**Six-axis explosion-proof painting robot arm**

**Who and why**
- Public transport operators repaint buses and rail panels in solvent spray booths. Hand spraying exposes painters and gives uneven coats.
- They buy by tender: offers that comply are ranked on price, and their own fitters do the upkeep.

**Performance**
- Payload 6 kg, with its centre up to 150 mm ahead of the tool flange and 80 mm off its axis
- Reach 2,701 mm from the first axis to the wrist centre
- Base swing at least ±150°; wrist bend ±100°; wrist rolls ±300°
- Each axis moving alone: main axes at least 130°/s, wrist axes 450°/s
- Repeatability within 0.5 mm at the gun
- Two shifts a day

**Surroundings**
- Solvent vapour and overspray, Zone 1, IEC 60079; 5 to 40 °C; IP65
- Robot safety to ISO 10218-1
- Supply: 400 V three-phase, 5 kVA, and clean dry compressed air. The control cabinet stands outside the booth.

**Must fit**
- Tool flange ISO 9409-1-50-4-M6
- Existing concrete plinth, 800 × 600 mm, to be drilled for M20 anchors
- Booth hoist: arm no heavier than 450 kg
- Places on the arm to fix the buyer's paint hoses

**Upkeep**
- Motors, bearings and shaft seals must be catalogue items.
- A fitter must be able to find each axis's zero without measuring instruments.

**Business**
- 150 arms a year
- Build cost at most €20,000 without the cabinet
- Maker: a small-series machine builder. Tooling for the whole arm may cost €60,000, and only one of its machines takes pieces over a metre long.

**Design reasoning**

**What a long, light-handed arm asks for**

The payload is small, but it hangs far out. From the shoulder to the flange is about 2.5 m, so the arm's own weight governs the drives. The worst case is the arm stretched level and held there, because two-shift work allows no leaning on peak torque. The second problem is ignition: six motors, their brakes and their plugs must live in solvent vapour.

**Keeping vapour away from the motors**

Six flameproof motors would meet the zone, but each plug and encoder would need the same protection, and the €20,000 aim speaks against it. I use ordinary servos inside a hollow arm filled with clean air. Five volumes are purged before power is enabled. Pressure switches set at 0.5 mbar, in the base and beside the wrist motors, then cut the drives if pressure falls.

This shapes everything else. Every cover needs a closed seam, and the air needs a way past each main joint. Most covers sit on small pads 1 mm high, which squeeze 1.5 mm foam by a third. Three hoses feed the dead ends, and air flows back past the motors to a valve in the base.

**Links and where the drives sit**

The shoulder lies 320 mm forward of the first axis. The upper arm is 975 mm long, and the wrist lies 1,385 mm along and 240 mm above the elbow: 320 + 975 + √(1385² + 240²) = 2,701 mm.

A rod linkage could move the 21 kg elbow drive down to the shoulder and save 21 × 9.81 × 0.975 = 201 N m. It would add outside pivots in the overspray, so the drive stays at the elbow.

Wrist motors at the wrist would be simplest. With gearboxes they weigh 8.2 kg, which at 1.385 m adds 111 N m to an elbow that has about 10 to spare. They go behind the elbow axis instead and drive three long shafts.

**Torque at the three main axes**

- J1: 9.55 N m × 120 × 0.8 = 917 N m, for swinging only. The arm's tilting moment is about 1,900 N m, and the reducer's bearings are rated for 5,000.
- J2: 12.7 × 145 × 0.85 = 1,565 N m. By my mass estimate it needs about 1,440 with the payload's centre 150 mm out. Whether it needs a balancer stays open until the castings are weighed.
- J3: the reducer limits it to 490 N m; by the same estimate it needs about 480. This is the tightest place in the arm.

All three are bought cycloidal reducers, whose own bearings carry the links. J1 and J3 are hollow for the harness. J2 is solid, so there the harness crosses through a cast bridge on the other side of the shoulder.

**Iron below, aluminium above**

Base and turret are ductile iron, with 12 and 11 mm walls: their weight loads no lifting axis. The links are A356 aluminium. The upper arm casting weighs roughly 30 kg; in iron at the same 8 mm walls it would gain some 50 kg and add about 220 N m, which J2 lacks.

Twelve pieces are sand castings. At 150 a year, dies for pieces this long would break the tooling limit. Sand asks for draft, 1.5° on the covers, and for machined seats only where parts meet. The upper arm is over 1.2 m long and takes the one large machine, where both reducer seats are cut in one set-up.

A one-piece forearm would need that machine too. I split it 362 mm ahead of the elbow, which leaves a beam of 838 mm. At its root it is 132 × 148 mm with 6.5 mm walls, I ≈ 1.1 × 10⁷ mm⁴, so 6 kg at the wrist bends it by about 0.03 mm.

**Three shafts to one wrist**

Each shaft is a C45 tube, 22.2 mm across with 2 mm walls and 1,084 mm long. It would whirl near 3,000 rpm and turns at 281 at most, as the motors reach 4,500 rpm ahead of a 16:1 gearbox. Diaphragm couplings join its ends. Over a metre long, it too needs the large machine.

In the wrist, two 54:18 spur pairs and three mitre pairs pass the motion through nested members. A fork would carry the hand on both sides, but needs two bearings in line and a second seal. I hang it below a single crossed-roller bearing, with the flange axis 92 mm under the forearm's axis.

Nesting makes the trains share load. J4's train carries 30 + 25 + 2 × 12 = 79 N m. Its motor gives 1.91 × 48 × 0.88 = 81, and its coupling sees 79 / 3 = 26 of 30 N m.

For repeatability, each 54-tooth gear has a sprung second half that takes up the play, and the mitres are shimmed to 0.02 mm. At the large mitre's 32 mm pitch radius that is 0.2 mm at a point 300 mm out.

**Stopping a swinging arm**

At full speed the stretched arm holds about 1,350 J. A rib under the turret meets a 30 mm 42CrMo4 pin standing in a cup in the base. The pin bends at an estimated 53 kN: 53,000 × 0.070 m × 0.367 rad = 1,360 J at 21° of lean. The 1% to spare is a guess: if a crash test fails, the pin must grow. Pin and cup come out from below.

J2 and J3 have polyurethane buffers. The two that protect covers, backward at J2 and upward at J3, are the thick ones. J2's uses an estimated 7.5° of the 8° free, to be tested likewise.

**Sixteen lines through a 52 mm hole**

Six power cables, six encoder cables, a switch cable and three hoses rise through a lined tube in J1. A metre of loop in the base takes the twist. Ten lines go on to the upper arm and eight through the elbow. Power and signal cables enter through Ex glands and plug together inside the purged base. Paint hoses stay outside, on tapped pads on the arm's far side.

**Building it and reaching it again**

The J1 reducer is bolted under the turret, and both go onto the base. The shoulder drive, upper arm and forearm follow. The wrist is built and shimmed on the bench, then slides into the forearm's tip with its three shafts. Four M8 screws hold it, and the rear couplings are tightened through two hatches. A 5 mm pin fits across each joint only at that axis's zero or, at J4 and J6, a whole turn from it.

**Check against the brief**

- Reach: met, 2,701 mm.
- Payload: wrist met; J4 sees 18.5 N m from it, plus some 6 from the hand, of 30. J2 and J3 are to be tested with weighed castings, and need larger drives, or J2 a balancer, if they fall short. Hoses and valves hung on the forearm eat into J3's small margin.
- Ranges: met, ±175°, ±115° and ±360°. J2 leans back only 54°, because the arm would meet the lid and an eye bolt at 63°. Only the controller limits the wrist.
- Speeds, each axis alone: met, 145°/s at the slowest main axis and 500°/s at the wrist. No motor then passes 4,000 of its 4,500 rpm. Moving J4 and J5 against each other is limited to a combined 562°/s by the 4,500 rpm motor.
- Repeatability: to be tested. The planetary gearboxes keep their own play, and the long shafts wind up: full load twists J4 by about 0.5°. The gearboxes' permitted play must be worked out before release.
- Zone 1, IP65 and ISO 10218-1: to be tested and certified. The encoders' backup cell stays live without purge, so its circuit must be made intrinsically safe. Two-shift duty at up to 40 °C: to be tested, as the motors sit in closed rooms; the reducers' life is to be worked out.
- Supply: 400 V met; 5 kVA to be tested, as the motors' ratings add up to 9.9 kW and cannot all be drawn together. The controller must cap their sum; the pace left is to be worked out. Air: 8 mm inlets, purge flow still to be calculated.
- Flange: met, four M6 on a 50 mm circle.
- Plinth: size met. Anchors 516 × 388 mm apart leave 142 and 106 mm of concrete to its edges; their hold in the existing concrete is to be tested.
- Mass: met, 350 to 400 kg by estimate, of 450 allowed.
- Hose places: met, four pads with two M6 holes each, and a fifth for a valve or regulator.
- Catalogue motors and bearings: met. Shaft seals: met but for the thin 95 × 105 × 7 mm one at J5, whose supply is to be confirmed before release. If no catalogue lists it, the second wrist body must be bored for a seal that is listed, and whether its wall leaves room for that is to be worked out. Zeros by pin: met.
- Build cost and tooling: not costed. Ordinary servos, sand castings and bought reducers serve them. Quotes must show both limits kept before release, €20,000 and €60,000.
- Buffers at J2 and J3: missed forward at J2 and downward at J3, where a full-speed crash uses up the thin buffers and solid castings meet behind them. Before release, these two buffers must grow in section as well as thickness, until they stop the loaded arm from full speed by themselves. This will cost some travel forward and downward, and room for the larger one at J2, between arm and turret, is still to be found. The model still has the two thin buffers, and its second wrist body is still bored for the thin J5 seal.



design.py (build123d, millimetres) builds the pieces and their assembly, and ends with product, the parts list, where each made piece names the folder of its shop programs. Its other words: bodies: what moves as one, the first standing still; joins: how the copies of a body hold; joints: a tree, each at 0 in the pose drawn; couples: gears, screws, belts and cables; cables: drawn only; order: each copy with the way it comes from, and how far; show: about six seconds of the product at work; stands: false if it is held, hung or bolted down; mounted: what a wall, door or bench holds; yearly: how many are made in a year; spec: the ratings, loads, sizes and flows of such a product; drives: what moves each axis; tools: tool points with their payload. Part 1 of 6:

FILE: design.py
"""Six-axis explosion-proof painting robot: 6 kg, 2701 mm, pressurised arm, offset wrist."""
import math
from functools import cache
from typing import NamedTuple

from build123d import *


# ---------------------------------------------------------------- skeleton
J2_X, J2_Z = 320, 615  # shoulder axis, from the J1 axis and the floor
ARM = 975  # J2 to J3
J4_Z, WRIST_X = 240, 1385  # wrist point, from the J3 axis
J6_Z = -92  # flange axis, from the wrist point
LEAN, RISE = 24, 27

UPPER = Location((J2_X, 0, J2_Z), (0, -90 - LEAN, 0))
FOREARM = UPPER * Location((ARM, 0, 0), (0, 90 + LEAN - RISE, 0))
WRIST = FOREARM * Pos(WRIST_X, 0, J4_Z)

DRAFT = 0.026  # 1.5 degrees
GAP, GASKET = 1, 1.5  # a cover's joint, and the self-adhesive closed-cell foam that is squeezed in it by a third
SCREW_PADS = {4: 9, 5: 10, 6: 12}  # by screw: the pads that are left standing on a land, which the cover is drawn down on
SEAT = 20  # from a joint face to the screw heads in a cover's grooves
THIN, PLATE, THICK = 3.04, 4.76, 6.35  # stock plate
PITCH = {3: 0.5, 4: 0.7, 5: 0.8, 6: 1, 8: 1.25, 10: 1.5, 12: 1.75, 16: 2, 20: 2.5}
CLEAR = {3: 3.4, 4: 4.5, 5: 5.5, 6: 6.6, 8: 9, 10: 11, 12: 13.5}
SPOT = {4: 8, 5: 10, 6: 12, 8: 15, 10: 18, 12: 21}
HEADS = {  # across, high, key
    "ISO4762": {3: (5.5, 3, 2.5), 4: (7, 4, 3), 5: (8.5, 5, 4), 6: (10, 6, 5), 8: (13, 8, 6), 10: (16, 10, 8), 12: (18, 12, 10)},
    "ISO7380": {4: (7.6, 2.2, 2.5), 5: (9.5, 2.75, 3), 6: (10.5, 3.3, 4), 8: (14, 4.4, 5)},
    "ISO10642": {4: (8.96, 2.48, 2.5), 5: (11.2, 3.1, 3)},
}
KEYS = {5: (3, 2.3), 6: (3.5, 2.8)}  # DIN 6885, by width: depth in the shaft, in the hub
CIRCLIPS = {15: (1, 14.3, 1.1, 3.6, 2.2, 1.7)}  # DIN 471: thickness, groove, its width, lug, back, plier hole
CORD, CORD_GROOVE = 2, (1.5, 2.65)  # O-rings, and their grooves' depth and width
SLIP = 0.04  # what a spigot or a hub's seat is under its bore
TIGHT, EASE = 0.015, 0.04  # the seat of a pressed ring or dowel is under its size (N7), a reducer's over it (H8)
SNUG, SLIDE = 0.006, 0.01  # a ball bearing is tight on one ring: its journal is over its size (k5), or under it (g6); the seat of a ring that slides is so much over it (H7)
BOND = 0.03  # play of a seat that is filled with retaining compound
CLAMP_WASHERS = {6: (6.4, 17, 3), 8: (8.4, 23, 4)}  # DIN 6340, hardened
OVERHANG = 0.5  # a hub is longer than its shaft, so that the washer clamps it
ZERO_PIN, ZERO_SLOT = 5, 13  # the pin lies in two holes or open slots, one each side of a joint, only when that axis is at its zero
PLUG = (10, 1, 8)  # DIN 906 taper plug: thread, pitch, length
END_PLAY = 0.15  # left in a stack of three machined lengths, so that screws cannot preload it
SKIN = 0.3  # what a wear sleeve and its retaining compound stand above a lip seal's track
UP, DOWN, FAR, NEAR, FORE, AFT = (0, 0, 1), (0, 0, -1), (0, 1, 0), (0, -1, 0), (1, 0, 0), (-1, 0, 0)


# ---------------------------------------------------------------- drawing aids
def at_x(x):
    return Plane((x, 0, 0), x_dir=FAR, z_dir=FORE)  # sketched in y, z


def at_y(y):
    return Plane((0, y, 0), x_dir=FORE, z_dir=NEAR)  # sketched in x, z


def at_z(z):
    return Plane((0, 0, z), x_dir=FORE, z_dir=UP)  # sketched in x, y


def about_x(y=0, z=0):
    return Plane((0, y, z), x_dir=FAR, z_dir=FORE)


def about_y(x=0, z=0):
    return Plane((x, 0, z), x_dir=FORE, z_dir=FAR)


def about_z(x=0, y=0):
    return Plane((x, y, 0), x_dir=FORE, z_dir=UP)


def polar(radius, angle, centre=(0, 0)):
    return centre[0] + radius * math.cos(math.radians(angle)), centre[1] + radius * math.sin(math.radians(angle))


def beside(radius, angle, by, centre=(0, 0)):
    """From a point of a circle along its tangent, anticlockwise."""
    return polar(by, angle + 90, polar(radius, angle, centre))


def ring(pcd, count, clock=0, centre=(0, 0)):
    return [polar(pcd / 2, clock + 360 * k / count, centre) for k in range(count)]


def grid(u, v, centre=(0, 0)):
    return [(centre[0] + a * u / 2, centre[1] + b * v / 2) for a, b in ((-1, -1), (1, -1), (1, 1), (-1, 1))]


def both(*points):
    return [(side * p[0], *p[1:]) for p in points for side in (-1, 1)]


def on(plane, points):
    return [plane.from_local_coords((p[0], p[1], 0)) for p in points]


def oblong(u, v, radius, centre=(0, 0)):
    return [(*p, radius) for p in grid(u, v, centre)]


def circle(radius, centre=(0, 0)):
    return oblong(2 * radius, 2 * radius, radius, centre)


def arc(radius, start, end, centre=(0, 0)):
    """The corners that make an arc of an outline."""
    count = math.ceil((end - start) / 90)
    step = (end - start) / count
    return [(*polar(radius / math.cos(math.radians(step / 2)), start + step * (k + 0.5), centre), radius) for k in range(count)]


def tangent(radius, angle, centre=(0, 0), u=None, v=None):
    """Where the tangent at that angle reaches u or v."""
    (a, b), (c, s) = polar(radius, angle, centre), polar(1, angle)
    return (u, b - (u - a) * c / s) if v is None else (a - (v - b) * s / c, v)


def mirrored(right, bottom=(), top=()):
    """An outline from its right half, listed upward."""
    return [*bottom, *right, *top, *((-u, v, r) for u, v, r in reversed(right))]


def outline(plane, corners, inset=0):
    """A sketch from corners (u, v, radius), anticlockwise, moved inward by inset."""
    tips, bends = [Vector(c[0], c[1]) for c in corners], []
    for k, tip in enumerate(tips):
        a, b = (tip - tips[k - 1]).normalized(), (tips[(k + 1) % len(tips)] - tip).normalized()
        half = math.atan2(a.cross(b).Z, a.dot(b)) / 2
        inward, way, radius = Vector(-a.Y - b.Y, a.X + b.X).normalized(), math.copysign(1, half), corners[k][2]
        radius = radius and max(radius - way * inset, min(radius, 4))
        tip, leg = tip + inward * inset / math.cos(half), radius * math.tan(abs(half))
        bends.append((tip - a * leg, tip + inward * way * radius * (1 / math.cos(half) - 1), tip + b * leg))
    with BuildSketch(plane) as sketch:
        with BuildLine():
            for k, (start, middle, end) in enumerate(bends):
                if (start - bends[k - 1][2]).length > 1e-5:
                    Line(bends[k - 1][2], start)
                if (end - start).length > 1e-5:
                    ThreePointArc(start, middle, end)
        make_face()
    return sketch.sketch


def lofted(sections, smooth=False):
    with BuildPart() as solid:
        loft([outline(*section) for section in sections], ruled=not smooth)
    return solid.part


def stacked(at, corners, *levels):
    """One outline at levels (height, inset)."""
    return lofted([(at(height), corners, inset) for height, inset in levels])


def prism(at, corners, start, end, inset=0):
    way = at(end).origin - at(start).origin
    with BuildPart() as solid:
        extrude(outline(at(start), corners, inset), way.length, dir=way.normalized())
    return solid.part


def revolved(axis, points):
    """A closed profile (diameter, height) turned about the plane's normal."""
    with BuildPart() as solid:
        with BuildSketch(Plane(axis.origin, x_dir=axis.x_dir, z_dir=-axis.y_dir)):
            with BuildLine():
                Polyline([(d / 2, h) for k, (d, h) in enumerate(points) if (d, h) != points[k - 1]], close=True)
            make_face()
        revolve(axis=Axis(axis.origin, axis.z_dir))
    return solid.part


def steps(start, *lands):
    """A stepped line from start: each land is (diameter, where it ends)."""
    return [p for (d, end), begin in zip(lands, [start, *(land[1] for land in lands)]) for p in ((d, begin), (d, end))]


def barrel(axis, *points):
    """A solid of revolution from its side line (diameter, height)."""
    return revolved(axis, [(0, points[0][1]), *points, (0, points[-1][1])])


def rod(axis, start, *lands):
    return barrel(axis, *steps(start, *lands))


def seat(axis, d, mouth, floor, lead=0.8):
    """A bore with its lead-in chamfer."""
    return barrel(axis, (d + 2 * lead, mouth), (d, mouth + math.copysign(lead, floor - mouth)), (d, floor))


def grooves(at, places, width, start, end, grow=0):
    """The drafted grooves in a cover's side that its screws lie in: places are (u, v, way out)."""
    half, solids = width / 2, []
    for u, v, angle in places:
        shape = [(-half, -half, half), (45, -half - 4, 0), (45, half + 4, 0), (-half, half, half)]
        corners = [(*polar(b, angle + 90, polar(a, angle, (u, v))), r) for a, b, r in shape]
        solids.append(stacked(at, corners, (start, -grow), (end, -grow - abs(end - start) * DRAFT)))
    return solids


class Holes(NamedTuple):
    """Holes from the points "at", against "up". Kinds: drill, ream and thread go through; blind, dowel and tap end in the drill's point; flat, sink."""

    at: list
    up: tuple
    d: float
    depth: float
    kind: str = "drill"
    pitch: float = 0
    under: float = 0  # reamed so much smaller, for a pressed pin

    @property
    def lead(self):
        return self.pitch or PITCH[self.d]

    @property
    def middle(self):
        return sum(self.at, Vector()) / len(self.at)

    @property
    def pilot(self):
        """Diameter and full depth of the drilled hole."""
        if self.kind in ("tap", "thread"):
            return round(self.d - self.lead + 0.01, 1), self.depth + 2 * self.lead * (self.kind == "tap")
        if self.kind in ("dowel", "ream"):
            return self.d - (0.2 if self.d < 13 else 0.5), self.depth + 2 * (self.kind == "dowel")
        return self.d, self.depth

    def places(self, lift=0):
        return [Plane(Vector(p) + Vector(self.up) * lift, z_dir=self.up).location for p in self.at]


def cut(*sets):
    """Takes sets of holes out of the part that is being built."""
    for holes in sets:
        drill, deep = holes.pilot
        side = [(holes.d - holes.under, 1), (holes.d - holes.under, -holes.depth)]
        if holes.kind == "sink":
            side = [(holes.d, 1), (holes.d, 0), (holes.d - 2 * holes.depth, -holes.depth)]
        if holes.kind in ("tap", "dowel"):
            side += [(drill, -holes.depth), (drill, -deep)]
        point = 0.3 * drill * (holes.kind in ("tap", "dowel", "blind"))
        with Locations(holes.places()):
            add(revolved(Plane.XY, [(0, 1), *side, (0, side[-1][1] - point)]), mode=Mode.SUBTRACT)


class Screws(NamedTuple):
    """A set of screws: their heads bear at the points "at", and their threads begin grip below."""

    at: list
    up: tuple
    d: int
    length: int
    grip: float
    head: str = "ISO4762"

    def lifted(self, by):
        return [Vector(p) + Vector(self.up) * by for p in self.at]

    def clear(self, depth=0):
        return Holes(self.at, self.up, CLEAR[self.d], depth or self.grip)

    def tapped(self, through=0):
        depth = through or math.ceil(self.length - self.grip + 1.5 * PITCH[self.d])
        return Holes(self.lifted(-self.grip), self.up, self.d, depth, "thread" if through else "tap")

    def sunk(self, depth=0):
        if self.head == "ISO10642":
            across = HEADS[self.head][self.d][0]
            return Holes(self.at, self.up, across, (across - CLEAR[self.d]) / 2 + 0.1, "sink")
        return Holes(self.lifted(depth), self.up, SPOT[self.d], depth, "flat")

    def places(self):
        return self.clear().places()

    def seen_from(self, plane):
        """The same screws in the coordinates of a piece that lies on that plane."""
        return self._replace(at=[plane.to_local_coords(Vector(p)) for p in self.at], up=tuple(plane.to_local_coords(plane.origin + Vector(self.up))))


def pads(*sets):
    """What stands on a land round each screw of its cover."""
    return [rod(Plane(place), -GAP - 1, (SCREW_PADS[screws.d], 0)) for screws in sets for place in screws.tapped().places()]


class Turned(NamedTuple):
    """A turned piece: its outside and its bore as lines (diameter, z) with z rising, and its grooves (floor, from, to)."""

    outside: list
    inside: list = ()
    grooves: list = ()
    chamfer: float = 0.5

    def profile(self):
        """Once round the half section, with the square outside corners chamfered."""
        line = [*self.outside, *reversed(self.inside or [(0, self.outside[0][1]), (0, self.outside[-1][1])])]
        tips, points = [Vector(d / 2, z) for k, (d, z) in enumerate(line) if (d, z) != line[k - 1]], []
        for k, tip in enumerate(tips):
            a, b = tip - tips[k - 1], tips[(k + 1) % len(tips)] - tip
            size = min(self.chamfer, round(0.35 * min(a.length, b.length), 1))
            square = tip.X > 0 and size > 0 and a.normalized().cross(b.normalized()).Z > 0.99
            points += [tip - a.normalized() * size, tip + b.normalized() * size] if square else [tip]
        return [(2 * p.X, p.Y) for p in points]

    def solid(self):
        with BuildPart() as blank:
            add(revolved(Plane.XY, self.profile()))
            for floor, start, end in self.grooves:
                add(revolved(Plane.XY, [(floor, start), (floor + 6, start), (floor + 6, end), (floor, end)]), mode=Mode.SUBTRACT)
        return blank.part


class Slot(NamedTuple):
    """A milled slot with round ends, along the x of its floor."""

    floor: Plane
    length: float
    width: float
    depth: float

    def solid(self):
        with BuildPart() as slot:
            with BuildSketch(self.floor):
                SlotOverall(self.length, self.width)
            extrude(amount=self.depth + 1)
        return slot.part


class Key(NamedTuple):
    """A parallel key on the +x side of a shaft along z."""

    shaft: int
    width: int
    length: int
    middle: float

    @property
    def floor(self):
        return Plane((self.shaft / 2 - KEYS[self.width][0], 0, self.middle), x_dir=UP, z_dir=FORE)

    @property
    def seat(self):
        return Slot(self.floor, self.length, self.width, KEYS[self.width][0])


class Spline(NamedTuple):
    """An involute spline along z, with one of the shaft's teeth on +x."""

    teeth: int

    @property
    def size(self):
        return SPLINE_MODULE * (self.teeth + 2)

    @property
    def land(self):
        """The shaft, over its teeth."""
        return self.size - SLIP

    @property
    def minor(self):
        """The hub's bore, inside its teeth."""
        return SPLINE_MODULE * (self.teeth - 2) + 0.1

    def relief(self, end, way):
        """The groove beyond the teeth's end, toward rising (1) or falling (-1) z."""
        return (SPLINE_MODULE * (self.teeth - 2.5) - 0.15, *sorted((end, end + way * SPLINE_RELIEF)))

    def corners(self):
        """Once round the hole in the hub."""
        pitch, slope = SPLINE_MODULE * self.teeth, math.tan(math.radians(20))
        flank = [(d / 2, 90 / self.teeth - math.degrees((d - pitch) / pitch * slope)) for d in (self.minor, self.size + 0.1)]
        return [polar(radius, 360 * k / self.teeth + side * half) for k in range(self.teeth) for side in (-1, 1) for radius, half in flank[::-side]]

    def hole(self, start, end):
        return prism(at_z, [(*corner, 0) for corner in self.corners()], start, end)


def plug_port(points, up, depth):
    return Holes(points, up, PLUG[0], depth, "thread", PLUG[1])


def zero_seat(point, up):
    return Holes([Vector(point)], up, ZERO_PIN, ZERO_PIN, "flat")


def zero_slot(point, up, out):
    """One of the two slots that a zero pin is laid into from the side: it runs from the pin's place out through the skin."""
    middle = Vector(point) - Vector(up) * ZERO_PIN + Vector(out) * (ZERO_SLOT - ZERO_PIN) / 2
    return Slot(Plane(middle, x_dir=out, z_dir=up), ZERO_SLOT, ZERO_PIN, ZERO_PIN)


def keyway(bore, width, start, end):
    reach = bore / 2 + KEYS[width][1]
    return prism(at_z, oblong(reach, width, 0, (reach / 2, 0)), start, end)


def clip_groove(shaft, face, way):
    """The groove of a circlip that lies against a face, on the side of rising (1) or falling (-1) z."""
    _, floor, width, *_ = CIRCLIPS[shaft]
    return (floor, *sorted((face, face + way * width)))


def cord_groove(spigot, middle):
    return spigot - 2 * CORD_GROOVE[0], middle - CORD_GROOVE[1] / 2, middle + CORD_GROOVE[1] / 2


# ---------------------------------------------------------------- bought drives
class Motor(NamedTuple):
    side: int
    length: int
    flange: int
    pilot: int
    pcd: int
    screw: int
    shaft: int
    shaft_length: int
    key_length: int = 0

    def screws(self, place, length):
        face = Plane(place)
        return Screws(on(face.offset(-self.flange), ring(self.pcd, 4, 45)), tuple(-face.z_dir), self.screw, length, self.flange)

    def plug(self, power):
        """Where the power or the encoder cable leaves its plug, toward the flange."""
        return Vector(0, self.side * 0.6 + 3, -self.length * (0.42 if power else 0.77))

    @property
    def shoulder(self):
        return 6 if self.key_length else 4


class Reducer(NamedTuple):
    """A cycloidal reducer, from its output face at z = 0 toward the motor."""

    flange: int
    body: int
    output: int
    bore: int
    length: int
    flange_from: int
    flange_to: int
    case_bolts: tuple  # circle, count, clock, thread
    output_bolts: tuple
    ratio: int
    drain: int  # the radius at which the grease leaves through the output
    teeth: int = 0  # of the centre gear, which lies from gear_from to gear_to
    gear_from: int = 0
    gear_to: int = 0

    @property
    def body_seat(self):
        return self.body + EASE

    @property
    def output_seat(self):
        return self.output + EASE

    def case_screws(self, place, length):
        face = Plane(place)
        return Screws(on(face.offset(self.flange_from), ring(*self.case_bolts[:3])), tuple(-face.z_dir), self.case_bolts[3], length, self.flange_to - self.flange_from)

    @property
    def dowel_hole(self):
        """The dowel that clocks the output is pressed into it."""
        return Holes([Vector(self.output_bolts[0] / 2, 0, 0)], DOWN, DOWEL[0], DOWEL_ROOM, "dowel", under=TIGHT)

    def dowel_slot(self, place):
        """The dowel's slot in the wall that is bolted to the output; it lies along the radius, so that the pilot alone centres."""
        return Slot(Plane(place * Pos(self.output_bolts[0] / 2, 0, -DOWEL_ROOM)), *DOWEL_SLOT, DOWEL_ROOM)

    def output_screws(self, place, length, grip):
        face = Plane(place)
        return Screws(on(face.offset(-grip), ring(*self.output_bolts[:3])), tuple(-face.z_dir), self.output_bolts[3], length, grip)


J1_MOTOR = Motor(130, 200, 12, 110, 145, 8, 22, 55, 32)
J2_MOTOR = Motor(130, 220, 12, 110, 145, 8, 22, 55, 32)
J3_MOTOR = Motor(100, 182, 10, 95, 115, 8, 19, 45, 28)
WRIST_MOTOR = Motor(60, 125, 7, 50, 70, 4, 14, 30)
J4_MOTOR = WRIST_MOTOR._replace(length=146)
J1_REDUCER = Reducer(292, 236, 210, 66, 80, 16, 40, (266, 12, 0, 12), (170, 12, 15, 12), 36, 60, 80, 95, 115)
J2_REDUCER = Reducer(238, 200, 176, 40, 104, 42, 64, (219, 16, 0, 10), (140, 12, 15, 12), 145, 0)
J3_REDUCER = Reducer(198, 172, 146, 48, 76, 42, 60, (185, 16, 11.25, 6), (118, 12, 15, 8), 59, 41, 64, 94, 110)
MODULE, BACKLASH = 2, 0.1  # all gears; what a spur gear's teeth are thinned by
WRIST_PLAY = 0.02  # what the wrist's mitre gears are shimmed to; its spur gears are split and sprung, and have none
SPLINE_MODULE, SPLINE_PLAY, SPLINE_RELIEF = 0.5, 0.02, 6.5  # involute splines, centred on their flanks; the hob runs out in a groove of that width
J1_PINION_TEETH, J3_PINION_TEETH, WRIST_GEAR_TEETH, WRIST_PINION_TEETH = 24, 26, 54, 18
PILOT = 3  # depth of the recess that centres a reducer's output
J2_RING, J3_RING = (116, 164, THICK), (98, 138, PLATE)  # steel rings that spread the load of the output screws' heads on the aluminium: bore, outside, thickness
DOWEL = (8, 24)
DOWEL_SLOT, DOWEL_ROOM = (DOWEL[0] + 2, DOWEL[0] + EASE), DOWEL[1] // 2 + 1  # a dowel that only clocks lies in a slot: length, width; the depth for half a dowel
BUFFER, BACK_BUFFER, UP_BUFFER = (60, 24, 24), (60, 60, 50), (80, 24, 30)  # polyurethane blocks: at J2 forward and J3 down, at J2 back, at J3 up
BUFFER_PITCH, BUFFER_WEB = 36, 6  # between their screws, and under the heads

# ---------------------------------------------------------------- base
BASE_HALF, BASE_NOSE, BASE_WAIST, BASE_REAR, BASE_REAR_HALF = 224, 60, -52, -345, 137
BASE_UNDER, BASE_EDGE, BASE_TOP, BASE_WALL, BASE_DRAFT, BASE_CHAMFER = 12, 274, 298, 12, 0.02, 19
BASE_PLAN = [(BASE_REAR, -BASE_REAR_HALF, 10), (BASE_WAIST, -BASE_HALF, 10), *arc(BASE_HALF, -90, 90, (BASE_NOSE, 0)), (BASE_WAIST, BASE_HALF, 10), (BASE_REAR, BASE_REAR_HALF, 10)]
FOOT_REAR, FOOT_FRONT, FOOT_TOP, FOOT_OUT, FOOT_IN, NOTCH = -325, 253, 32, 225, 163, (-115, 18)
FLOOR_LAND, FLOOR_RIM, FLOOR_OPENING = 9, 28, oblong(460, 236, 50, (-35, 0))
DECK, DECK_UNDER, DECK_BOSS = 300, 272, 232  # seat of the J1 reducer
J1_TUBE, J3_TUBE = (60, 54, 84, 8), (45, 39, 66, 8)  # outside, bore, flange, its thickness
PAD = 2  # how far a panel's seat stands out
PANEL_MIDDLE, PANEL_RIM, PANEL_SCREW_EDGES = 153, 22, (11, 14)
SIDE_PANEL, SIDE_RECESS, SIDE_RECESS_DEPTH = (282, 228), oblong(150, 188, 16, (-42, 0)), 1.5
REAR_PANEL = (236, 224)
FRONT_RADIUS, FRONT_ANGLE, FRONT_SPAN, FRONT_SCREW_ANGLE = BASE_HALF + 3, 42, (6, 250), 39
FRONT_FOAM, FRONT_FLOOR, FRONT_BOSS, FRONT_RIM = 9, FRONT_RADIUS - 6, 16, 30  # thick foam, which seals on the sunk field as it is cast; the panel lies on four bosses
# J1's stop: a rib under the turret meets a tough pin that is pressed into a cup. At 53 kN the pin bends at the cup's mouth, and takes the stretched
# arm's 1350 J as it leans by 21 degrees, still clear of the deck; the rib is boxed in on three sides and bears twice that force. Cup and pin come out from below
STOP_AT, STOP_PIN, STOP_HEAD, STOP_BLADE, STOP_TOP, STOP_SWAY = (-170, 0), 30, 22, 12, 326, (40, 88)
STOP_MOUTH, STOP_SEAT, STOP_GRIP = 236, 45, 0.03
STOP_RIB, STOP_FLANK, STOP_ROOT = (2.4, 306), (151.5, 5.5, 12), 330  # the rib's half angle and lower edge; its inner flank's radius, thickness and half angle; where its root begins
CUP, CUP_PLAY, CUP_FLANGE, CUP_SPIGOT, CUP_ROOM, CUP_FLOOR, KNOCK_OUT = 92, 0.2, (124, 10), 4, 64, 6, 24
CUP_BOTTOM = STOP_MOUTH - STOP_SEAT - CUP_FLOOR
HANGER_AT, HANGER, HANGER_FOOT, HANGER_BEND = (-78, -80, 120), (76, 42), 44, 5  # the harness bracket under the deck: its grommet; width and tail
HANGER_PAD = oblong(50, 60, 8, (HANGER_AT[0] - 22, HANGER_AT[1]))
SOCKET_BRACKET_AT, SOCKET_BRACKET = (STOP_AT[0], 20, 114), (138, 62)  # the sockets hang under the stop's cup, inside the purged room
J1_ZERO_AT, ZERO_SHELF = polar(236, 150), (134, 15)  # the turret's corner that takes the zero pin: to y, thickness


def wall_plane(start, end, turned=False):
    """The seat of a panel on the base's leaning wall between two corners."""
    a, b = Vector(*start[:2], BASE_UNDER), Vector(*end[:2], BASE_UNDER)
    along = (b - a).normalized()
    out = Vector(along.Y, -along.X, 0)
    normal = (out + Vector(0, 0, BASE_DRAFT)).normalized()
    middle = (a + b) / 2 + (Vector(UP) - out * BASE_DRAFT) * (PANEL_MIDDLE - BASE_UNDER)
    return Plane(middle + normal * PAD, x_dir=-along if turned else along, z_dir=normal)


SIDE_SEATS = [wall_plane(*BASE_PLAN[:2]), wall_plane(*BASE_PLAN[-2:], turned=True)]
REAR_SEAT = wall_plane(BASE_PLAN[-1], BASE_PLAN[0])
FRONT_AXIS = Plane((BASE_NOSE, 0, BASE_UNDER), x_dir=(1, 0, BASE_DRAFT), z_dir=(-BASE_DRAFT, 0, 1))
J1_PLACE = Pos(0, 0, DECK)


def panel_screws(size, plane, thickness, length, head):
    return Screws(on(plane.offset(GAP + thickness), grid(*(side - 2 * edge for side, edge in zip(size, PANEL_SCREW_EDGES)))), tuple(plane.z_dir), 5, length, thickness, head)


def front_screws(axis):
    heights = (FRONT_SPAN[0] + PANEL_RIM / 2, FRONT_SPAN[1] - PANEL_RIM / 2)
    return [Screws([axis.from_local_coords((*polar(FRONT_RADIUS + PLATE, angle), z)) for z in heights], tuple(axis.from_local_coords(polar(1, angle)) - axis.origin), 5, 12, PLATE, "ISO7380") for angle in (-FRONT_SCREW_ANGLE, FRONT_SCREW_ANGLE)]


SIDE_SCREWS = [panel_screws(SIDE_PANEL, plane, PLATE, 12, "ISO10642") for plane in SIDE_SEATS]
REAR_SCREWS = panel_screws(REAR_PANEL, REAR_SEAT, THICK, 14, "ISO4762")
FRONT_SCREWS = front_screws(FRONT_AXIS)
FLOOR_POINTS = [(x, side * 132) for x in (-205, -90, 20, 135) for side in (-1, 1)] + [(-279, 0), (209, 0)]
FLOOR_SCREWS = Screws(on(at_z(FLOOR_LAND - GAP - PLATE), FLOOR_POINTS), DOWN, 5, 16, PLATE, "ISO10642")
ANCHOR_HOLES = Holes(on(at_z(FOOT_TOP), grid(516, 388, (-36, 0))), UP, 22, FOOT_TOP)  # for M20 anchors
ANCHOR_DOWELS = Holes(on(at_z(FOOT_TOP), [(-215, -202), (-215, 202)]), UP, 12, FOOT_TOP, "ream")
J1_OUTPUT_SCREWS = J1_REDUCER.output_screws(J1_PLACE, 45, DECK - DECK_UNDER - 2)
J1_DOWEL_SLOT = J1_REDUCER.dowel_slot(J1_PLACE)
J1_DRAIN = plug_port([Vector(J1_REDUCER.drain, 0, DECK)], UP, DECK - DECK_UNDER)
STOP_WAY, CUP_SEAT_FLOOR = oblong(*STOP_SWAY, 16, STOP_AT), DECK_UNDER + CUP_SPIGOT + 0.5
CUP_SCREWS = Screws(on(at_z(DECK_UNDER - CUP_FLANGE[1]), ring(108, 4, 45, STOP_AT)), DOWN, 8, 25, CUP_FLANGE[1])
BASE_ZERO = Holes(on(at_z(BASE_TOP), [J1_ZERO_AT]), UP, ZERO_PIN, 8, "dowel")
HANGER_PLANE, SOCKET_PLANE = Plane(HANGER_AT, x_dir=UP, z_dir=AFT), Plane(SOCKET_BRACKET_AT, x_dir=UP, z_dir=NEAR)
HANGER_SCREWS = Screws(on(at_z(DECK_UNDER - PLATE), [(HANGER_AT[0] - 28, HANGER_AT[1] + y) for y in (-14, 14)]), DOWN, 6, 16, PLATE)
SOCKET_BRACKET_SCREWS = Screws(on(at_z(CUP_BOTTOM - PLATE), [(STOP_AT[0] + x, SOCKET_BRACKET_AT[1] - 34) for x in (-26, 26)]), DOWN, 6, 12, PLATE)
WASHER = (6.4, 12, 1.6)  # ISO 7089 M6
BASE_EARTH_SCREW = Screws([Vector(-48, 0, DECK_UNDER - WASHER[2])], DOWN, 6, 10, WASHER[2])

# ---------------------------------------------------------------- turret and its covers
DRUM, DRUM_BOTTOM, DRUM_TOP, TURRET_TOP, TURRET_WALL = 200, 301, 501, 505, 11
BULGE, LID_NEAR, LID_FRONT, LID_EDGE, LID_TOP, LID_STEP = (-24, 0), -70, 65, 632, 662, 8
LID_FALL = [(-32, LID_TOP + 8, 0), (-28, LID_TOP - LID_STEP, 0), (20, LID_TOP - LID_STEP, 0), (80, 619, 0), (80, LID_TOP + 8, 0)]  # its top steps down and falls away toward the arm
DRUM_PLAN = [(*tangent(DRUM, 185, BULGE, v=LID_NEAR), 8), (*tangent(DRUM, 205, v=LID_NEAR), 4), *arc(DRUM, 205, 450), *arc(DRUM, 90, 185, BULGE)]
COVER_WALL, LIGHT_WALL, LAND = 6, 5, 24
TURRET_FLOOR, GEAR_ROOF, J1_MOTOR_FACE, J1_MOTOR_ANGLE = (346, 361), 423, 445, 135
FEED_RIB = oblong(40, 36, 6, (0, TURRET_FLOOR[0] + 18))  # on the floor, it feeds the reducer's bolt ring from a riser on the drum
J1_CASE_FACE, J1_SEAT_FLOOR = DECK + J1_REDUCER.flange_to, DECK + J1_REDUCER.length + 2
J1_MOTOR_AT = polar(MODULE * (J1_REDUCER.teeth + J1_PINION_TEETH) / 2, J1_MOTOR_ANGLE)
J1_MOTOR_PLACE = Plane((*J1_MOTOR_AT, J1_MOTOR_FACE), x_dir=polar(1, J1_MOTOR_ANGLE - 90), z_dir=DOWN).location
J1_SEAL, J2_SEAL, J3_SEAL = (60, 80, 8), (200, 230, 15), (45, 62, 8)
J2 = (J2_X, J2_Z)
RING, BRACKET_NEAR, BRACKET_FAR = 152, 88, 165
BRACKET = [(70, 316, 0), (*tangent(RING, -50, J2, v=316), 12), *arc(RING, -50, 150, J2), (*tangent(RING, 150, J2, u=128), 40), (128, 470, 0), (70, 470, 0)]
J2_OUTPUT, J2_MOTOR_FACE, J2_MOTOR_RECESS, J2_BOSS = -35, 91, 190, 244
J2_CASE_FACE, J2_SEAT_FLOOR = J2_OUTPUT + J2_REDUCER.flange_to, J2_OUTPUT + J2_REDUCER.length + 1
J2_PLACE = about_y(*J2).offset(J2_OUTPUT).location
J2_MOTOR_PLACE = Plane((J2_X, J2_MOTOR_FACE, J2_Z), x_dir=(-math.sqrt(0.5), 0, math.sqrt(0.5)), z_dir=NEAR).location
LUG, LUG_NEAR, LUG_DEPTH, SHELF = oblong(132, 35, 4, (196, 425)), -112, 34, 14
CAM, CAM_SPAN, CAM_FROM = 178, (20, 84), 9
CAM_TO = 42  # its rear end, from the arm's middle line
HOOK, HOOK_TIP, HOOK_NEAR = (186.5, 194.5), 158, 24  # the tooth on the turret that these buffers meet: its angles about J2, its tip's radius, its y
HOOK_SIDE = [(92, DRUM_TOP - 8, 0), (polar(CAM + 8, HOOK[1], J2)[0], DRUM_TOP - 8, 0), (*polar(CAM + 8, HOOK[1], J2), 4), (*polar(HOOK_TIP, HOOK[1], J2), 2), (*polar(HOOK_TIP, HOOK[0], J2), 2), (*polar(222, HOOK[0], J2), 8)]
POSTS, POST, POST_TOP = [(70, -119), (96, 140)], 36, 612  # one each side of the folded robot's centre of gravity
EYE_TURN = -32  # each post is faced until its eye tightens at this angle, in which the upper arm passes it
RING_PAD, RING_PAD_END = [(*beside(radius, 76, by, J2), r) for radius, by, r in ((RING - 8, -19, 0), (RING + 18, -16, 4), (RING + 18, 16, 4), (RING - 8, 19, 0))], 124  # on top of the shoulder
BRIDGE_IN, BRIDGE_BACK, BRIDGE_TOP, BRIDGE_CHAMFER, TAIL_UNDER, TAIL_FROM, TAIL_CHAMFER = -100, -138, 614, 14, 509, 48, 22
BRIDGE_SOLE = 8  # the bridge stands on the turret with a closed sole, metal on metal
BRIDGE_DOWEL, BRIDGE_DOWEL_SEAT, PULL_THREAD = (8, 40), 12, (5, 8)  # its dowels stand out of their grooves' floors, and are drawn from above by their threads
BRIDGE_END, BRIDGE_ARC = -143, 236
BRIDGE_WINDOW = oblong(96, 36, 14, (-32, -147))
DISC, DISC_FACE, DISC_RIM, DISC_EDGE, DISH, DISH_FLOOR, DISH_DEPTH, CHEVRON = 154, -202, 130, -180, 102, 64, 13, 28
BRIDGE_BLEND = [(140, BRIDGE_TOP - 6, 0), (176, BRIDGE_TOP - 6, 0), (176, BRIDGE_TOP + 30, 0)]  # where the tail runs into the disc
SPIGOT_END = -119
SHOULDER_EDGE, SHOULDER_END, SHOULDER_CHAMFER = 302, 334, 32


def lid_plan(chamfer=0):
    radius, near = DRUM - chamfer, LID_NEAR + chamfer
    return [(LID_FRONT, near, 10), (*tangent(radius, 80, BULGE, u=LID_FRONT), 10), *arc(radius, 80, 185, BULGE), (*tangent(radius, 185, BULGE, v=near), 8)]


def bridge_plan(end):
    """The cable bridge from above, as far as x = end."""
    tail = [(end, BRIDGE_BACK, 0), (TAIL_FROM, BRIDGE_BACK, 6)] if end > TAIL_FROM else [(end, BRIDGE_BACK, 6)]
    return [(end, -DRUM, 0), *tail, (TAIL_FROM - 18, BRIDGE_IN, 8), (BRIDGE_END, BRIDGE_IN, 8), (*tangent(DRUM, BRIDGE_ARC, u=BRIDGE_END), 8), *arc(DRUM, BRIDGE_ARC, 270)]


BRIDGE_FOOT = [*arc(DRUM, 270, 280), (*tangent(DRUM, 280, u=TAIL_FROM), 4), *bridge_plan(TAIL_FROM)[1:]]
LID_GROOVES = [(x, LID_NEAR + 12, -90) for x in (-160, -60, 30)] + [(LID_FRONT - 12, y, 0) for y in (35, 125)] + [(*polar(DRUM - 12, a, BULGE), a) for a in (92, 135, 175)]
BRIDGE_GROOVES = [(*polar(DRUM - 12, a), -90) for a in (235, 255, 276)] + [(x, BRIDGE_IN - 12, 90) for x in (-88, -27)]
DOWEL_GROOVES = [(x, BRIDGE_IN - 12, 90) for x in (-119, 4)]
SHOULDER_GROOVES = [(*polar(RING - 12, a, J2), a) for a in range(-4, 356, 45)]
LID_SCREWS = Screws(on(at_z(TURRET_TOP + SEAT), LID_GROOVES), UP, 6, 30, SEAT - GAP)
BRIDGE_SCREWS = Screws(on(at_z(TURRET_TOP + SEAT), BRIDGE_GROOVES), UP, 6, 30, SEAT)
SHOULDER_SCREWS = Screws(on(at_y(BRACKET_FAR + 2 * SEAT), SHOULDER_GROOVES), FAR, 6, 50, 2 * SEAT - GAP)
J1_CASE_SCREWS = J1_REDUCER.case_screws(J1_PLACE, 45)
J2_CASE_SCREWS = J2_REDUCER.case_screws(J2_PLACE, 40)
J1_MOTOR_SCREWS = J1_MOTOR.screws(J1_MOTOR_PLACE, 25)
J2_MOTOR_SCREWS = J2_MOTOR.screws(J2_MOTOR_PLACE, 25)
BRIDGE_DOWEL_HOLE = Holes(on(at_z(TURRET_TOP + SEAT + 2), DOWEL_GROOVES[1:]), UP, BRIDGE_DOWEL[0], SEAT + 2, "ream")  # hole and slot centre the spigot in the J2 seal
BRIDGE_DOWEL_SLOT = Slot(Plane(*on(at_z(TURRET_TOP + SEAT + 2.5), DOWEL_GROOVES[:1]), FORE, DOWN), *DOWEL_SLOT, SEAT + 2.5)  # it points at the hole
TURRET_DOWEL_HOLES = Holes(on(at_z(TURRET_TOP), DOWEL_GROOVES), UP, BRIDGE_DOWEL[0], BRIDGE_DOWEL_SEAT, "dowel", under=TIGHT)
POST_HOLES = Holes(on(at_z(TURRET_TOP), POSTS), UP, 20, 32, "tap")
J1_ZERO = Holes(on(at_z(DRUM_BOTTOM), [J1_ZERO_AT]), DOWN, ZERO_PIN, ZERO_SHELF[1], "ream")
J2_ZERO_ANGLE = 60  # from the upright arm
TURRET_ZERO = zero_slot(*on(at_y(BRACKET_NEAR), [polar(RING + 1, 90 + J2_ZERO_ANGLE, J2)]), NEAR, *on(at_y(0), [polar(1, 90 + J2_ZERO_ANGLE)]))
J1_GREASE_PORT = Holes(on(at_z(J1_MOTOR_FACE - 6), [(-88, -32), (25, 80)]), UP, 10, J1_MOTOR_FACE - 6 - GEAR_ROOF, "thread", 1)  # one to fill and one to vent
J2_GREASE_PORT = Holes(on(at_y(J2_MOTOR_FACE), [polar(80, angle, J2) for angle in (45, -45)]), FAR, 10, J2_MOTOR_FACE - J2_OUTPUT - J2_REDUCER.length - 2, "thread", 1)
J1_GREASE_SPOT = Holes([point + Vector(0, 0, 3) for point in J1_GREASE_PORT.at], UP, 18, 3, "flat")
GAUGE_HOLES = Holes(on(at_y(LUG_NEAR), grid(78, 18, (213, 425))), NEAR, 5, 10, "tap")  # for the zero gauge

# ---------------------------------------------------------------- upper arm: x from J2 to J3, z toward its back
ARM_ROWS = [(40, -90, 80, 120), (170, -98, 77, 106), (400, -114, 64, 96), (650, -131, 46, 90), (838, -144, 30, 87)]  # x, near, far, half width
ARM_CORNER, ARM_WALL, CROWN, ARM_STEP = 30, 8, 2, (34, 14)  # the step along the near front corner: from the near side, and its depth
HUB, HUB_NEAR, HUB_FAR, HUB_BLEND = 153, -135, 85, 14
HUB_WALL, HUB_RECESS, HUB_EYE, J2_PAD = -57, 141, 104, 200
J3 = (ARM, 0)
HEAD_NEAR, HEAD_FAR, J3_OUTPUT, J3_MOTOR_FACE, J3_GEAR_ROOF = -165, -52, -2, -136, -116
J3_CASE_FACE, J3_SEAT_FLOOR = J3_OUTPUT - J3_REDUCER.flange_to, J3_OUTPUT - J3_REDUCER.length - 7
J3_MOTOR_AT = (ARM - MODULE * (J3_REDUCER.teeth + J3_PINION_TEETH) / 2, 0)
J3_PINION_ROOM = [(74, J3_SEAT_FLOOR), (22, -80)]  # diameter, y: round the pinion, and round its screw's head, between two of the reducer's screws
J3_PLACE = Plane((ARM, J3_OUTPUT, 0), x_dir=FORE, z_dir=NEAR).location
J3_MOTOR_PLACE = Plane((J3_MOTOR_AT[0], J3_MOTOR_FACE, 0), x_dir=DOWN, z_dir=FAR).location
J3_MOTOR_PAD = oblong(ARM - J3_MOTOR_AT[0] + 96, J3_MOTOR.side + 4, 10, ((ARM + J3_MOTOR_AT[0]) / 2 - 6, 0))
ELBOW_ROUND, ELBOW_HALF, ELBOW_TAIL, ELBOW_EDGE, ELBOW_FACE, ELBOW_CHAMFER, DOME, DOME_HEIGHT = 105, 80, 690, -312, -340, 23, 72, 10
ELBOW_STEPS = [(264, ELBOW_FACE), (360, -292), (510, -288), (600, -234)]  # diameter about J3, y
ELBOW_PLAN = [(ELBOW_TAIL, -ELBOW_HALF, 14), (*tangent(ELBOW_ROUND, 245, J3, v=-ELBOW_HALF), 90), *arc(ELBOW_ROUND, 245, 475, J3), (*tangent(ELBOW_ROUND, 115, J3, v=ELBOW_HALF), 90), (805, ELBOW_HALF, 200), (ELBOW_TAIL, ELBOW_HALF - 11, 14), (ELBOW_TAIL - 11, -4, 200)]
ELBOW_GROOVES = [(*polar(ELBOW_ROUND - 11, a, J3), a) for a in (-100, -35, 35, 100)] + [(838, s * 69, s * 90) for s in (-1, 1)] + [(703, -65, -125), (703, 56, 125)]
ELBOW_SCREWS = Screws(on(at_y(HEAD_NEAR - SEAT), ELBOW_GROOVES), NEAR, 6, 30, SEAT - GAP)
ARM_LUG, ARM_LUG_TOP = oblong(58, 34, 4, (806, -3)), -93
ARM_PADS = [(330, 130, -12), (675, 135, -34)]  # pads for plates on the front: x, length, y
ARM_HOSE_TAPS = [Holes(on(at_y(y), [(x, -18), (x, 18)]), FAR, 6, 10, "tap") for x, y in ((330, 80), (600, 62))]  # for the clamps of the paint and air hoses
# J3's stops: two buffers on the arm's end, which meet the gusset and a lug on the barrel; a dent in the arm's back keeps the rear cover free while the upper one gives
J3_BUFFER_AT, J3_BUFFER_TILT, J3_UP_STOP = (112, 53), 27, 102.5  # the middle of the lower buffer's face, from J3 down the arm and across it; the seats lie alike
J3_BUFFERS_FAR = (28, 32)  # where the lower and the upper buffer end
UP_BUFFER_AT = polar(BUFFER[2] - UP_BUFFER[2], -J3_BUFFER_TILT, J3_BUFFER_AT)
ARM_NOSE = [(ARM - 130, -70, 0), (ARM - 160, -110, 0), (ARM - 130, -110, 0)]
ARM_DENT, ARM_DENT_SIDE = [(696, 120, 0), (722, 60, 14), (752, 60, 30), (912, 120, 0)], (-103, 27)  # the second: where its side begins to rise, and by how much
ARM_CHANNEL = [(660, -96, -73), (836, -108, -71), (892, -112, -86)]  # the beam's step runs on along the head and fades: x, where its floor ends, that floor
TAIL_BLEND = [(-149, -2), (-141, -5), (-135, -11), (-131, -20)]  # from the head's tail into the beam: y, how far out
J2_OUTPUT_PLACE = about_y().offset(J2_OUTPUT).location
J2_OUTPUT_SCREWS = J2_REDUCER.output_screws(J2_OUTPUT_PLACE, 45, J2_OUTPUT - HUB_WALL + J2_RING[2])
J2_DOWEL_SLOT = J2_REDUCER.dowel_slot(J2_OUTPUT_PLACE)
ARM_ZEROS = [zero_slot(*on(at_y(HUB_FAR), [polar(RING + 1, J2_ZERO_ANGLE)]), FAR, *on(at_y(0), [polar(1, J2_ZERO_ANGLE)])), zero_slot((ARM, HEAD_FAR, ELBOW_ROUND + 2.5), FAR, UP)]


def j2_buffer(angle, way, size):
    """The seat of a buffer whose face lies at that angle of the cam and looks anticlockwise (1) or clockwise."""
    (x, z), (u, w) = beside(CAM - BUFFER[1] + size[1] / 2, angle, -way * size[2]), polar(way, angle + 90)
    return Plane((x, sum(CAM_SPAN) / 2, z), x_dir=FAR, z_dir=(u, 0, w))


def j3_buffer(side, size):
    u, w = polar(1, side * J3_BUFFER_TILT)
    return Plane((ARM - J3_BUFFER_AT[0], J3_BUFFERS_FAR[side > 0] - size[0] / 2, side * J3_BUFFER_AT[1]), x_dir=FAR, z_dir=(u, 0, w)).offset(-BUFFER[2])


CAM_START = CAM_FROM - 90 - LEAN
BUFFER_SEATS = [j2_buffer(CAM_START, -1, BUFFER), j3_buffer(-1, BUFFER), j2_buffer(CAM_TO, 1, BACK_BUFFER), j3_buffer(1, UP_BUFFER)]
BUFFER_SCREWS = [Screws(on(face.offset(BUFFER_WEB), both((BUFFER_PITCH / 2, 0))), tuple(face.z_dir), 6, 16, BUFFER_WEB) for face in BUFFER_SEATS]
J3_CASE_SCREWS = J3_REDUCER.case_screws(J3_PLACE, 30)
J3_MOTOR_SCREWS = J3_MOTOR.screws(J3_MOTOR_PLACE, 22)
J3_GREASE_PORT = Holes(on(at_y(J3_MOTOR_FACE), [(ARM - 24, z) for z in (-40, 40)]), NEAR, 10, J3_GEAR_ROOF - J3_MOTOR_FACE, "thread", 1)

# ---------------------------------------------------------------- elbow housing and forearm: x from J3 to the wrist
BOX_HALF, BOX_BOTTOM, BOX_TOP, BOX_REAR, BOX_CHAMFER, BOX_WALL, BOX_DRAFT, JOINT_X = 125, 138, 346, -55, 22, 7, 0.019, 362
BOX_SIDE = [(-120, BOX_BOTTOM, 0), (252, BOX_BOTTOM, 6), (346, 218, 6), (346, 292, 6), (304, BOX_TOP, 6), (-120, BOX_TOP, 0)]
BOX_SECTION = mirrored([(BOX_HALF - BOX_CHAMFER - 2, BOX_BOTTOM, 5), (BOX_HALF, BOX_BOTTOM + BOX_CHAMFER + 2, 5), (BOX_HALF, BOX_TOP - BOX_CHAMFER - 2, 5), (BOX_HALF - BOX_CHAMFER - 2, BOX_TOP, 5)])
BOX_OPENING = mirrored([(72, 146, 6), (72, 168, 8), (101, 184, 8), (101, 320, 12)])
REAR_EDGE, REAR_END, REAR_CHAMFER = -192, -205, 12
REAR_GROOVES = [(s * 112, z, 90 - s * 90) for z in (200, 293) for s in (-1, 1)] + [(s * 50, 333, 90) for s in (-1, 1)] + [(s * 94, 152, -90) for s in (-1, 1)]
REAR_COVER_SCREWS = Screws(on(at_x(BOX_REAR - 14), REAR_GROOVES), AFT, 6, 25, 14 - GAP)
BARREL, BARREL_NEAR, BARREL_FAR, BARREL_WALL, BARREL_RECESS, BARREL_OPENING = 108, -49, 70, 16, 202, 172
GUSSET, GUSSET_HALF, GUSSET_CHAMFER, KEEL = [(-46, -19, 0), (82, -19, 0), (170, 117, 255), (345, 141, 0), (345, 190, 0), (-46, 190, 0)], 49, 15, 113
GUSSET_ANVIL = [(76, -4, 0), (140, -4, 0), (140, 68, 0), (122, 68, 0)]  # the gusset is thick where the buffer meets it
CAP_SCREWS = Screws(on(at_y(BARREL_FAR + GAP + PLATE), ring(192, 6)), FAR, 5, 16, PLATE, "ISO7380")
J3_OUTPUT_PLACE = Pos(-ARM, 0, 0) * J3_PLACE
J3_OUTPUT_SCREWS = J3_REDUCER.output_screws(J3_OUTPUT_PLACE, 40, BARREL_WALL - J3_OUTPUT + J3_RING[2])
J3_DOWEL_SLOT = J3_REDUCER.dowel_slot(J3_OUTPUT_PLACE)
J3_DRAIN = plug_port([Vector(J3_REDUCER.drain, BARREL_WALL, 0)], FAR, BARREL_WALL - J3_OUTPUT)
BARREL_ZERO = zero_slot((-ELBOW_ROUND - 2.5, BARREL_NEAR, 0), NEAR, AFT)
BARREL_LUG = [(*beside(UP_BUFFER_AT[0] + u, 270 - J3_UP_STOP, v - UP_BUFFER_AT[1]), r) for u, v, r in ((*polar(32, 90 + J3_BUFFER_TILT), 0), (-60, -38, 0), (*polar(17, J3_BUFFER_TILT - 90), 4))]
BOX_HOSE_TAPS = Holes(on(at_y(BOX_HALF + 2), [(0, 222), (0, 272)]), FAR, 6, 10, "tap")  # for a colour valve or regulator
BOX_SWITCH_AT, BOX_SWITCH_BOSS = (222, 80), 14  # the second pressure switch, in the floor behind the far hatch
HATCH = [(45, 185, 8), (205, 185, 8), (268, 238, 8), (268, 308, 8), (45, 308, 8)]

HATCH_POINTS, HATCH_SEAT, HATCH_RIM = [(57, 197), (201, 196), (257, 243), (256, 296), (156, 296), (57, 296)], BOX_HALF + 1, 21  # the screw in the middle of the long side
HATCH_SCREWS = [Screws(on(at_y(s * (HATCH_SEAT + GAP + THIN)), HATCH_POINTS), (0, s, 0), 4, 12, THIN, "ISO7380") for s in (-1, 1)]
SHAFT_CENTRES = MODULE * (WRIST_GEAR_TEETH + WRIST_PINION_TEETH) / 2
SHAFTS = [polar(SHAFT_CENTRES, 240), polar(SHAFT_CENTRES, 300), (0, 0)]  # J4, J5, J6, from the J4 axis
SHAFTS_IN_ARM = [(y, z + J4_Z) for y, z in SHAFTS]
MOTOR_PLATE, MOTOR_PLATE_SPAN = mirrored([(68, 148, 8), (68, 172, 10), (97, 189, 8), (97, 296, 10)]), (45, 57)
PLATE_SCREWS = Screws(on(at_x(MOTOR_PLATE_SPAN[0]), both((84, 222), (84, 282))), AFT, 8, 25, MOTOR_PLATE_SPAN[1] - MOTOR_PLATE_SPAN[0])
PLATE_DOWELS, LEDGE, LEDGE_THICK, LEDGE_PAD, LEDGE_PAD_AT = both((84, 252)), oblong(54, 90, 8, (99, 252)), 16, (24, 86), (85, 252)
BEAM_HALF, BEAM_TOP, BEAM_CORNER, BEAM_SUNK, BEAM_WALL = 66, 284, 20, 8, 6.5
BEAM_ROOT, BEAM_TIP, FOREARM_END, JOINT_WALL = (JOINT_X, 136), (1135, 149), 1200, 24
SWELLING = [(1092, 50, 156, 278, 24), (1112, 58, 152, 288, 36), (1128, 74, 145, 311, 62), (1152, 88, 140, 326, 80), (FOREARM_END, 86, 140, 327, 81)]  # x, half width, bottom, top, top radius
TIP_CHAMFER = 1  # cast on, so that facing leaves no sharp edge
JOINT_OPENING = mirrored([(62, 163, 15)], top=[(0, 270, 15)])
JOINT_SCREWS = Screws(on(at_x(JOINT_X - JOINT_WALL), both((17, 152), (42, 216), (38, 263))), AFT, 8, 40, JOINT_WALL)
JOINT_BOSS, JOINT_SPOTS = 22, JOINT_SCREWS.sunk(2)._replace(d=14)  # each head lies on a boss, which is spot-faced from behind through its hole
JOINT_DOWELS = both((46, 152))
FLANK_SPAN = (262, 1108)  # the beam's sunk flanks run from the motor box's nose to the swelling
BEAM_HOSE_TAPS = [Holes(on(at_y(BEAM_HALF + 2), [(x, 194), (x, 230)]), FAR, 6, 10, "tap") for x in (560, 950)]
# A wall at each end of the forearm guides the long shafts and the lance that takes purge air to the tip
SHAFT_GUIDE, WEB_SPAN, AIR_WINDOW = 24, (1134, 1144), circle(20, (0, 200))
LANCE, LANCE_HOLES, LANCE_AT, LANCE_SPAN = (6.35, 1), (6.5, 7), (0, 171), (JOINT_X - 60, 1168)
TIP_OPENING = mirrored([(8, 162, 6), (23, 147, 28), (67, 147, 30), (67, 205, 30), (62, 260, 20), (28, 296, 20)])  # the three front couplings pass through it

# ---------------------------------------------------------------- wrist: from the point where J4 meets J5
END_PLATE_SPAN, CASE_NECK, CASE_FRONT, CASE_HALF, CASE_BOTTOM, CASE_BOSS = (FOREARM_END - WRIST_X, -159), -103, -79, 88, -102, 180
CASE_SECTION = mirrored([(CASE_HALF, CASE_BOTTOM, 28), (CASE_HALF, CASE_HALF, CASE_HALF)])
POCKETS, POCKET_WIDTH, POCKET_END = [(77, 0, 0), (0, 77, 90), (-77, 0, 180), (0, -89, 270)], 24, -109
POCKET_SPLAY = 8  # the deep pocket underneath opens outward, so that a hex key swings 70 degrees
POCKET_SCREWS = Screws(on(at_x(END_PLATE_SPAN[1]), POCKETS), FORE, 8, 40, END_PLATE_SPAN[1] - END_PLATE_SPAN[0])
DRIVER_HOLES = Holes(on(at_x(POCKET_END), POCKETS), AFT, 8, CASE_FRONT - POCKET_END)  # for a straight driver, which passes the hand with J4 turned aside
FLANK_STEP = (2, -70, -22, -112)  # a shallow field in each flank of the gear case: depth, from z, to z, where it ends
FLANK_TAPS = [Holes(on(at_y(side * (CASE_HALF - FLANK_STEP[0])), [(-140, z) for z in (-31, -63)]), (0, side, 0), 4, 6, "tap") for side in (-1, 1)]  # for a hose clip
CASE_LUG = (13, 98)  # on top of the boss: half width, height
CASE_NECK_PLAN = [*arc(CASE_BOSS / 2, 108, 432), *mirrored([(*tangent(CASE_BOSS / 2, 72, u=CASE_LUG[0] + 6), 8.5), (*CASE_LUG, 2)])]
CASE_SCREWS = Screws(on(at_x(END_PLATE_SPAN[0] + 7), both((54, 54), (76, -29), (71, -85))), AFT, 6, 30, POCKET_SCREWS.grip - 7)
CASE_DOWELS, CASE_DOWEL = both((31, 69)), (6, 50)
GEAR_FLOOR, GEAR_ROOM, PINION_ROOM, CASE_BORE = -106, 116, 44, 92
J4_BEARING, J4_BEARING_X = (55, 120, 15, 65, 105, 5, 85), -92  # bore, outside, width, inner and outer bolt circle, screw, rollers' circle
J5_BEARING, J5_BEARING_Z = (35, 95, 15, 45, 83, 4, 66), -55
J4_FACE, J5_FACE = J4_BEARING_X + J4_BEARING[2], J5_BEARING_Z + J5_BEARING[2]
NECK_FRONT, NECK_RIM, NECK_SIZES, NECK_SUNK = -63, -74, (170, 110), 9  # a cone, which the hand's nose sweeps past
J4_SEAL, J5_SEAL, J6_SEAL, INPUT_SEAL = (80, 100, 10), (95, 105, 7), (30, 42, 7), (15, 30, 7)
J2_SLEEVE, J4_SLEEVE, J5_SLEEVE = (J2_SEAL[0], 15), (J4_SEAL[0], 11), (J5_SEAL[0], 12)  # where a lip would run on cast aluminium, or over a bearing's greasing holes: bore, width
NECK_SCREWS = Screws(on(at_x(NECK_FRONT - NECK_SUNK), ring(136, 6, 15)), FORE, 4, 16, NECK_FRONT - NECK_SUNK - CASE_FRONT)
J4_RING_SCREWS = Screws(on(at_x(J4_FACE - 5.4), ring(J4_BEARING[4], 8, 22.5)), FORE, 5, 18, J4_BEARING[2] - 5.4)
# Each spur gear has a second half that turns on its pilot. Four springs, wound up by one tooth, hold the halves against opposite flanks of the pinion with 33 N m,
# whatever the teeth's run-out. Shoulder screws keep half and springs in; a pin lines the teeth up while they are fitted and the pinion goes in
J4_GEAR_SPAN, J5_GEAR_SPAN, LASH, LASH_BORE, LASH_PILOT = (-119, -108), (-142, -131), 8, 50, 7
LASH_SPRING, LASH_SPRING_RATE, LASH_SPRING_RADIUS, LASH_SPRING_ANGLES = (8, 4.2, 20), 43, 41, (0, 90, 180, 270)  # outside, bore, free length; N/mm
LASH_SEAT = round(LASH_SPRING[2] / 2 - math.pi * LASH_SPRING_RADIUS / WRIST_GEAR_TEETH, 1)  # from a wound spring's middle to each seat
LASH_POCKET, LASH_RELIEF = LASH_SPRING[0] + 0.2, 3.2  # the pocket's width, half of it deep in each half; the cutter runs out sideways at the seat
LASH_SCREW, LASH_SCREW_HEAD, LASH_FLOAT = (5, 6, 4, 8), (9, 4, 2.5), (0.8, 0.15)  # shoulder and thread, each with its length; across, high, key; the half's play round the shoulders and under the heads
LASH_POINTS, LASH_PIN_AT = ring(84, 4, 45), polar(42, 30)
J4_HUB_SCREWS = Screws(on(at_x(J4_GEAR_SPAN[0]), ring(J4_BEARING[3], 8, 22.5)), AFT, 5, 55, J4_FACE - J4_GEAR_SPAN[0])
J5_RING_SCREWS = Screws(on(at_z(J5_BEARING_Z + 4.4), ring(J5_BEARING[4], 8, 22.5)), DOWN, 4, 18, J5_BEARING[2] - 4.4)
J5_HUB_END, J5_WEB = -63, -60
J5_HUB_SCREWS = Screws(on(at_z(J5_HUB_END), ring(J5_BEARING[3], 8, 22.5)), DOWN, 4, 20, J5_BEARING_Z - J5_HUB_END)
BLOCK_HALF, BLOCK_BOTTOM, BLOCK_TOP = 55, 22, 94
BEAD, BEAD_X = [(106, -9), (116, -5), (116.4, -1), (116, 3), (102, 9)], -4  # the collar under the block: diameter, z
SEAM = -42  # here the bodies part lower down, below the mitre gears on the J4 axis
BEND = [((-54, 30), (46, 30), 50), ((-59, -10), (51, -10), 56), ((-61, -48), (57, -35), 59), ((-47, -83), (61, -42), 58.5), ((-12, -106), (65, -44), 55), ((30, -131), (69, -45), 52), ((74, -142), (74, -45), 50)]  # outer point, inner point, half width
NOSE_FACE, SLEEVE_END, FLANGE_FACE, SLEEVE, SLEEVE_SPIGOT, SLEEVE_FROM = 67, 98, 113, 74, 52, 44
WRIST_BORE, TOP_CAP, TOP_CAP_THICK, TOP_CAP_PILOT = 72, 98, 4, 76
FRONT_CAP, FRONT_CAP_Z, FRONT_CAP_SPAN, FRONT_CAP_PILOT = 104, 24, (58, 71), 64
WRIST_PAD = Plane((0, 0, -116), x_dir=(math.cos(math.radians(30)), 0, -math.sin(math.radians(30))), z_dir=(-math.sin(math.radians(30)), 0, -math.cos(math.radians(30))))
WRIST_PAD_SIZE, WRIST_WINDOW, J5_HUB_SEAT = (88, 84), 58, 56
COVER_CORD = 72  # the bore of the O-ring under the cover, which lies metal on metal
COVER_GROOVE = [COVER_CORD + CORD + side * CORD_GROOVE[1] for side in (-1, 1)]
TOP_CAP_SCREWS = Screws(on(at_z(BLOCK_TOP + TOP_CAP_THICK), ring(87, 4, 45)), UP, 4, 12, TOP_CAP_THICK, "ISO10642")
FRONT_CAP_SCREWS = Screws(on(at_x(FRONT_CAP_SPAN[0] + 4), ring(82, 4, 45, (0, FRONT_CAP_Z))), FORE, 4, 12, 4)
PAD_SCREWS = Screws(on(WRIST_PAD.offset(PLATE), grid(72, 68)), tuple(WRIST_PAD.z_dir), 4, 12, PLATE, "ISO10642")
SLEEVE_SCREWS = Screws(on(at_x(NOSE_FACE + 11), ring(63, 4, 45, (0, J6_Z))), FORE, 4, 20, 11)
J4_PORT_X, J4_PORT_WAY = -97, (0, *polar(1, 45))  # the grease inlet, which also takes the zero pin
J4_PORT = Holes(on(at_x(J4_PORT_X), [polar(CASE_BOSS / 2, 45)]), J4_PORT_WAY, PLUG[0], PLUG[2] + 2, "tap", PLUG[1])
J4_ZERO = Holes(J4_PORT.at, J4_PORT_WAY, ZERO_PIN, (CASE_BOSS - CASE_BORE) / 2 + 1, "ream")
FIRST_BODY_PORT, SECOND_BODY_PORT = plug_port([Vector(0, BLOCK_HALF, 60)], FAR, 21), plug_port([Vector(0, 57, -70)], FAR, 30)  # the grease's vent and its drain
J5_ZEROS = [zero_slot((0, 58, SEAM), DOWN, FAR), zero_slot((0, 58, SEAM - GAP), UP, FAR)]
BEARINGS = {"6001": (12, 28, 8), "6902": (15, 28, 7), "6203": (17, 40, 12), "6806": (30, 42, 7)}
